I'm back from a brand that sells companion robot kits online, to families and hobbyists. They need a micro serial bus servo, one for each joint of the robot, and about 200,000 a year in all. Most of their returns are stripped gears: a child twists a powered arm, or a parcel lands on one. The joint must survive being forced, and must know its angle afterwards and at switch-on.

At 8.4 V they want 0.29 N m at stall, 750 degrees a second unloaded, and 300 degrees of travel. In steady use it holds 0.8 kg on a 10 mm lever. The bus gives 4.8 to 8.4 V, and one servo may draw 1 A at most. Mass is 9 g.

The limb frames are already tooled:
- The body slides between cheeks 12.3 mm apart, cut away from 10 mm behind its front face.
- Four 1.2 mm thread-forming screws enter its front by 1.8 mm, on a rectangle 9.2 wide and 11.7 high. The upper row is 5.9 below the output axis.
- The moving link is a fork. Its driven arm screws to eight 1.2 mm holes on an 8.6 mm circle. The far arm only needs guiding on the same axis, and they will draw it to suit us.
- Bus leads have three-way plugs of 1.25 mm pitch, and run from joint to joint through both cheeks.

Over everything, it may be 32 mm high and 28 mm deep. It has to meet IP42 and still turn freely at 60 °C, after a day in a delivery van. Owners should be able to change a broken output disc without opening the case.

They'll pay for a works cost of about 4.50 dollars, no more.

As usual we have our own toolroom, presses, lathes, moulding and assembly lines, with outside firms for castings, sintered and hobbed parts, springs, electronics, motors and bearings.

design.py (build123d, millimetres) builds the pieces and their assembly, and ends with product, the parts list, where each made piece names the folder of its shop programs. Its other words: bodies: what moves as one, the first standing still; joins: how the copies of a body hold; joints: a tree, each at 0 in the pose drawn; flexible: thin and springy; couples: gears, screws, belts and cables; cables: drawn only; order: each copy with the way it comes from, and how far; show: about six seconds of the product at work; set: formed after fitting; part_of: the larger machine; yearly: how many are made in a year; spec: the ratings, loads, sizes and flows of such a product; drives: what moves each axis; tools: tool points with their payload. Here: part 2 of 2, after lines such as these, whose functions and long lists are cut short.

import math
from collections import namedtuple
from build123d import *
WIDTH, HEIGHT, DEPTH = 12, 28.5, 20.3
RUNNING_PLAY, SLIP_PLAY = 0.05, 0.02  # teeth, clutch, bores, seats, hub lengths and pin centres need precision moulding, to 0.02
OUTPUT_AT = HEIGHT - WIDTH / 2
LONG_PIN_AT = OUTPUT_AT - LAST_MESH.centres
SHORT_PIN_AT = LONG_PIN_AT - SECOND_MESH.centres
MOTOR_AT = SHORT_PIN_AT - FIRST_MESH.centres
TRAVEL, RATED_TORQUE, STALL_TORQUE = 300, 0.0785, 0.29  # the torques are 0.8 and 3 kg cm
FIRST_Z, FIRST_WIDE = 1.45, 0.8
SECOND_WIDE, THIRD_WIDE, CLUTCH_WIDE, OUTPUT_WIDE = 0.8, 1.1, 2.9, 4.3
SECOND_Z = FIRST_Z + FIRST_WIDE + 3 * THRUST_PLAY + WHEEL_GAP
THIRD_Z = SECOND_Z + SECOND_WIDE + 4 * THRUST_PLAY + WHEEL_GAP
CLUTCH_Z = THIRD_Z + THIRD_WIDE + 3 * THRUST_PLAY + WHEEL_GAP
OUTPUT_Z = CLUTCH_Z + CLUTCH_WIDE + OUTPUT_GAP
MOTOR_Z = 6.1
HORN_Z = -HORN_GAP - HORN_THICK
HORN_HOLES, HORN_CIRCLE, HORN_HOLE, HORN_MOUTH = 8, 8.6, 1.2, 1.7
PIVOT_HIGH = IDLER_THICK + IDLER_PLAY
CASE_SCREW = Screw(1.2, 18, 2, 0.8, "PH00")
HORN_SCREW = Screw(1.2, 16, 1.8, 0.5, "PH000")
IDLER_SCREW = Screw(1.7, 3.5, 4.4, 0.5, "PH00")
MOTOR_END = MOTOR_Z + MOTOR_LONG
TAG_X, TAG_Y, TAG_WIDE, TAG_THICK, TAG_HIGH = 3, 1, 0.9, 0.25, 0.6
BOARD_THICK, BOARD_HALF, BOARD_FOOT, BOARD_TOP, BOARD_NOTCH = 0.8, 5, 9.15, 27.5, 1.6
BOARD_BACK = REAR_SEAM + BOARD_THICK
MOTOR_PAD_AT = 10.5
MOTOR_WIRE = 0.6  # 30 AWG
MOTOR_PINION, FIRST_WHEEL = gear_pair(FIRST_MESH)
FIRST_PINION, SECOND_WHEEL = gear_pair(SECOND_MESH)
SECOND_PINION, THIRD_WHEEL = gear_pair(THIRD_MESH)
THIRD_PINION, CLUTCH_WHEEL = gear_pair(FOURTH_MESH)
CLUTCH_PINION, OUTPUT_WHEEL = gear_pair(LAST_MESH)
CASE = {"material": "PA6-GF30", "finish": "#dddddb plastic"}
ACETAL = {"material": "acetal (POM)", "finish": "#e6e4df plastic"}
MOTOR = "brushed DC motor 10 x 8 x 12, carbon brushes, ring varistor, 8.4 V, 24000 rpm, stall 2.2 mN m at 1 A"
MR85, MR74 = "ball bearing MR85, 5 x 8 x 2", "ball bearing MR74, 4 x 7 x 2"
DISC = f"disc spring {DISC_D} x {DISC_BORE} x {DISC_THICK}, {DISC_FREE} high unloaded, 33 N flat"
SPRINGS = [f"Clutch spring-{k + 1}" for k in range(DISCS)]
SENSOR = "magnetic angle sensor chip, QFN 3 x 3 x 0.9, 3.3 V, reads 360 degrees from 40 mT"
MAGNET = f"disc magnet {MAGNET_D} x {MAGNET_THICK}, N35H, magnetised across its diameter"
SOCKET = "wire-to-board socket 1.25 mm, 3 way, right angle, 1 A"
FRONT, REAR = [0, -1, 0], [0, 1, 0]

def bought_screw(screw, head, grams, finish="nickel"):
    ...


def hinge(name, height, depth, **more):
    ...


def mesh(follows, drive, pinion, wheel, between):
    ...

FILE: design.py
def motor_wire(x, finish):
    tag = [x, MOTOR_END + TAG_HIGH / 2 + RUNNING_PLAY, MOTOR_AT + TAG_Y + TAG_THICK / 2]
    way = [tag, [x, tag[1], BOARD_FOOT - 1], [x, BOARD_BACK + MOTOR_WIRE / 2, MOTOR_PAD_AT]]
    return {"d": MOTOR_WIRE, "finish": finish, "through": [["case", at, [0, 0, 1]] for at in way]}


product = {
    "name": "Micro serial bus robot servo",
    "yearly": 200000,
    "part_of": "desktop robot",
    "pieces": {
        "Front cover": {"folder": "front_cover", **CASE},
        "Middle case": {"folder": "middle_case", **CASE},
        "Rear cover": {"folder": "rear_cover", **CASE},
        "Horn": {"folder": "horn", **ACETAL},
        "Idler": {"folder": "idler", **ACETAL},
        "Motor pinion": {"folder": "motor_pinion", **ACETAL},
        "First gear": {"folder": "first_gear", **ACETAL},
        "Second gear": {"folder": "second_gear", **ACETAL},
        "Third gear": {"folder": "third_gear", **ACETAL},
        "Clutch wheel": {"folder": "clutch_wheel", **ACETAL},
        "Clutch pinion": {"folder": "clutch_pinion", **ACETAL, "set": True},
        "Output gear": {"folder": "output_gear", **ACETAL},
        "Short pin": {"folder": "short_pin", "material": "bearing steel 100Cr6", "finish": "steel"},
        "Long pin": {"folder": "long_pin", "material": "bearing steel 100Cr6", "finish": "steel"},
        "Board": {"folder": "board", "material": "FR4", "finish": "green"},
        "Motor can": {"bought": MOTOR, "material": "steel, nickel plated", "finish": "nickel", "grams": 2.1},
        "Motor cap": {"bought": MOTOR, "material": "PA6", "finish": "black plastic", "grams": 0.2},
        "Motor rotor": {"bought": MOTOR, "material": "steel", "finish": "copper", "grams": 0.9},
        "Clutch spring": {"bought": DISC, "material": "spring steel", "finish": "steel", "grams": 0.016, "flexible": True},
        "Front bearing outer": {"bought": MR85, "material": "bearing steel", "finish": "steel", "grams": 0.18},
        "Front bearing inner": {"bought": MR85, "material": "bearing steel", "finish": "steel", "grams": 0.08},
        "Bearing outer": {"bought": MR74, "material": "bearing steel", "finish": "steel", "grams": 0.16},
        "Bearing inner": {"bought": MR74, "material": "bearing steel", "finish": "steel", "grams": 0.07},
        "Sensor": {"bought": SENSOR, "material": "epoxy", "finish": "black plastic", "grams": 0.02},
        "Magnet": {"bought": MAGNET, "material": "NdFeB, nickel plated", "finish": "nickel", "grams": 0.04},
        "Socket": {"bought": SOCKET, "material": "PA6", "finish": "#e3d5b4 plastic", "grams": 0.05},
        "Socket contact": {"bought": SOCKET, "material": "brass, tinned", "finish": "tin", "grams": 0.006},
        "Case screw": bought_screw(CASE_SCREW, "pan", 0.15),
        "Horn screw": bought_screw(HORN_SCREW, "pan", 0.13, "blackened steel"),
        "Idler screw": bought_screw(IDLER_SCREW, "wafer", 0.1),
    },
    "bodies": {
        "case": ["Middle case-1"],
        "output": ["Output gear-1", "Horn-1", "Horn screw-1", "Front bearing inner-1", "Bearing inner-1", "Magnet-1"],
        # In an overload the wheel slides and turns on the pinion's stem. The clutch is listed as it drives, in one body
        "clutch gear": ["Clutch pinion-1", "Clutch wheel-1", *SPRINGS],
        "third gear": ["Third gear-1"],
        "second gear": ["Second gear-1"],
        "first gear": ["First gear-1"],
        "rotor": ["Motor rotor-1", "Motor pinion-1"],
        "idler": ["Idler-1"],
    },
    "joins": [
        ["Motor pinion-1", "Motor rotor-1", "press"],
        *[[copy, "Middle case-1", "press"] for copy in ("Motor can-1", "Bearing outer-1", "Short pin-1", "Long pin-1", "Board-1")],
        *[[copy, "Front cover-1", "press"] for copy in ("Front bearing outer-1", "Short pin-1", "Long pin-1")],
        ["Clutch pinion-1", "Clutch spring-1", "stake"],
        ["Magnet-1", "Output gear-1", "press"],
        ["Sensor-1", "Board-1", "solder"],
        *[[f"Socket contact-{k}", "Board-1", "solder"] for k in range(1, 7)],
        *[[f"Socket contact-{k + 1}", f"Socket-{k // 3 + 1}", "press"] for k in range(6)],  # as bought
    ],
    "joints": [
        hinge("output", OUTPUT_AT, OUTPUT_Z, range=[-TRAVEL / 2, TRAVEL / 2]),
        hinge("clutch gear", LONG_PIN_AT, CLUTCH_Z + CLUTCH_WIDE),
        hinge("third gear", SHORT_PIN_AT, THIRD_Z + THIRD_WIDE),
        hinge("second gear", LONG_PIN_AT, SECOND_Z + SECOND_WIDE),
        hinge("first gear", SHORT_PIN_AT, FIRST_Z + FIRST_WIDE),
        hinge("rotor", MOTOR_AT, MOTOR_Z),
        hinge("idler", OUTPUT_AT, DEPTH + PIVOT_HIGH / 2),
    ],
    "couples": [
        mesh("clutch gear", "output", CLUTCH_PINION, OUTPUT_WHEEL, ["Clutch pinion-1", "Output gear-1"]),
        mesh("third gear", "clutch gear", THIRD_PINION, CLUTCH_WHEEL, ["Third gear-1", "Clutch wheel-1"]),
        mesh("second gear", "third gear", SECOND_PINION, THIRD_WHEEL, ["Second gear-1", "Third gear-1"]),
        mesh("first gear", "second gear", FIRST_PINION, SECOND_WHEEL, ["First gear-1", "Second gear-1"]),
        mesh("rotor", "first gear", MOTOR_PINION, FIRST_WHEEL, ["Motor pinion-1", "First gear-1"]),
    ],
    "drives": [{"joint": "output", "by": ["Motor can-1", "Motor rotor-1"], "rated": RATED_TORQUE, "peak": STALL_TORQUE, "speed": 750}],
    "tools": [{"on": "Horn-1", "at": [10, HORN_Z, OUTPUT_AT], "payload_kg": 0.8}],  # the rated load, on the user's 10 mm lever
    # Bus rail: 4.8 to 8.4 V, 1 A at stall, from the host into either socket (supply, ground, data), and on by the other.
    # A socket bears 1 A, which the servos of one chain must share. The half-duplex data line is 3.3 V TTL.
    # The 60 mm bus lead plugs in from outside and is not drawn
    # Motor rail: from the bus through fuse F1 (2 A). Suppressor D2 clamps surges from 12 V, and blows the fuse on a reversed supply.
    # Logic rail: 3.3 V, 50 mA, from step-down converter U2 (24 V at most, 80 % efficient) on the motor rail.
    # Motor: H-bridge Q1, Q4 (20 V, 1.7 A) and Q2, Q5 (30 V, 3.1 A), by the red and black wires from pads M1; shunt R1 reads its current.
    # The motor's own varistor quenches the brushes' sparks.
    # Angle sensor: serial input of controller U1; it is soldered to the board and needs no cable.
    # No brake, fan or stop button: the host cuts the bus rail, or sends torque-off, which opens the bridge.
    # The controller's program, which is not part of this design, must hold the range, store the sensor's zero,
    # keep the whole servo to 1 A, in a reversal too, and after one second cut a stall back to 0.26 A.
    "cables": [motor_wire(-TAG_X, "red plastic"), motor_wire(TAG_X, "black plastic")],
    # The case is turned over with only pressed parts in it, and again once the front cover grips the pins
    "order": [
        {"put": ["Middle case-1"]},
        {"group": "motor", "steps": [
            {"put": ["Motor can-1", "Motor cap-1", "Motor rotor-1"]},
            {"put": ["Motor pinion-1"], "from": FRONT, "travel": 4}]},
        {"put": ["@motor"], "from": REAR, "travel": 20},
        {"group": "electronics", "steps": [
            {"put": ["Board-1"]},
            {"put": ["Sensor-1"], "from": FRONT, "travel": 4},
            {"put": ["Socket-1", "Socket contact-1", "Socket contact-2", "Socket contact-3"], "from": FRONT, "travel": 4},
            {"put": ["Socket-2", "Socket contact-4", "Socket contact-5", "Socket contact-6"], "from": FRONT, "travel": 6}]},
        {"put": ["@electronics"], "from": REAR, "travel": 8},
        {"put": ["Bearing outer-1", "Bearing inner-1"], "from": FRONT, "travel": 15},
        {"put": ["Short pin-1", "Long pin-1"], "from": FRONT, "travel": 15},
        {"group": "wheel", "steps": [
            {"put": ["Output gear-1"]},
            {"put": ["Magnet-1"], "from": REAR, "travel": 4}]},
        {"put": ["@wheel"], "from": FRONT, "travel": 20},
        {"group": "clutch", "steps": [
            {"put": ["Clutch wheel-1"]},
            *[{"put": [spring], "from": FRONT, "travel": 4} for spring in reversed(SPRINGS)],
            {"put": ["Clutch pinion-1"], "from": REAR, "travel": 6}]},
        {"put": ["@clutch"], "from": FRONT, "travel": 16},
        {"put": ["Third gear-1"], "from": FRONT, "travel": 10},
        {"put": ["Second gear-1"], "from": FRONT, "travel": 8},
        {"put": ["First gear-1"], "from": FRONT, "travel": 6},
        {"group": "front", "steps": [
            {"put": ["Front cover-1"]},
            {"put": ["Front bearing outer-1", "Front bearing inner-1"], "from": FRONT, "travel": 4}]},
        {"put": ["@front"], "from": FRONT, "travel": 12},
        {"put": ["Rear cover-1"], "from": REAR, "travel": 5},
        {"put": [f"Case screw-{k}" for k in range(1, 5)], "from": REAR, "travel": 22},
        {"put": ["Idler-1"], "from": REAR, "travel": 3},
        {"put": ["Idler screw-1"], "from": REAR, "travel": 5},
        {"put": ["Horn-1"], "from": FRONT, "travel": 14},
        {"put": ["Horn screw-1"], "from": FRONT, "travel": 20},
    ],
    "show": [
        {"move": {"output": TRAVEL / 2}, "seconds": 1.3},
        {"move": {"output": -TRAVEL / 2}, "seconds": 2.3},
        {"move": {"output": -60}, "seconds": 0.6},
        {"move": {"output": 60}, "seconds": 0.8},
        {"move": {"output": 0}, "seconds": 1},
    ],
    "spec": {"grams": 9, "volts": 8.4, "watts": 8.4, "ip": 42, "mates": [["Horn-1", f"PCD {HORN_CIRCLE}"]],
             "loads": [{"joint": "output", "newton_metres": STALL_TORQUE}]},
}
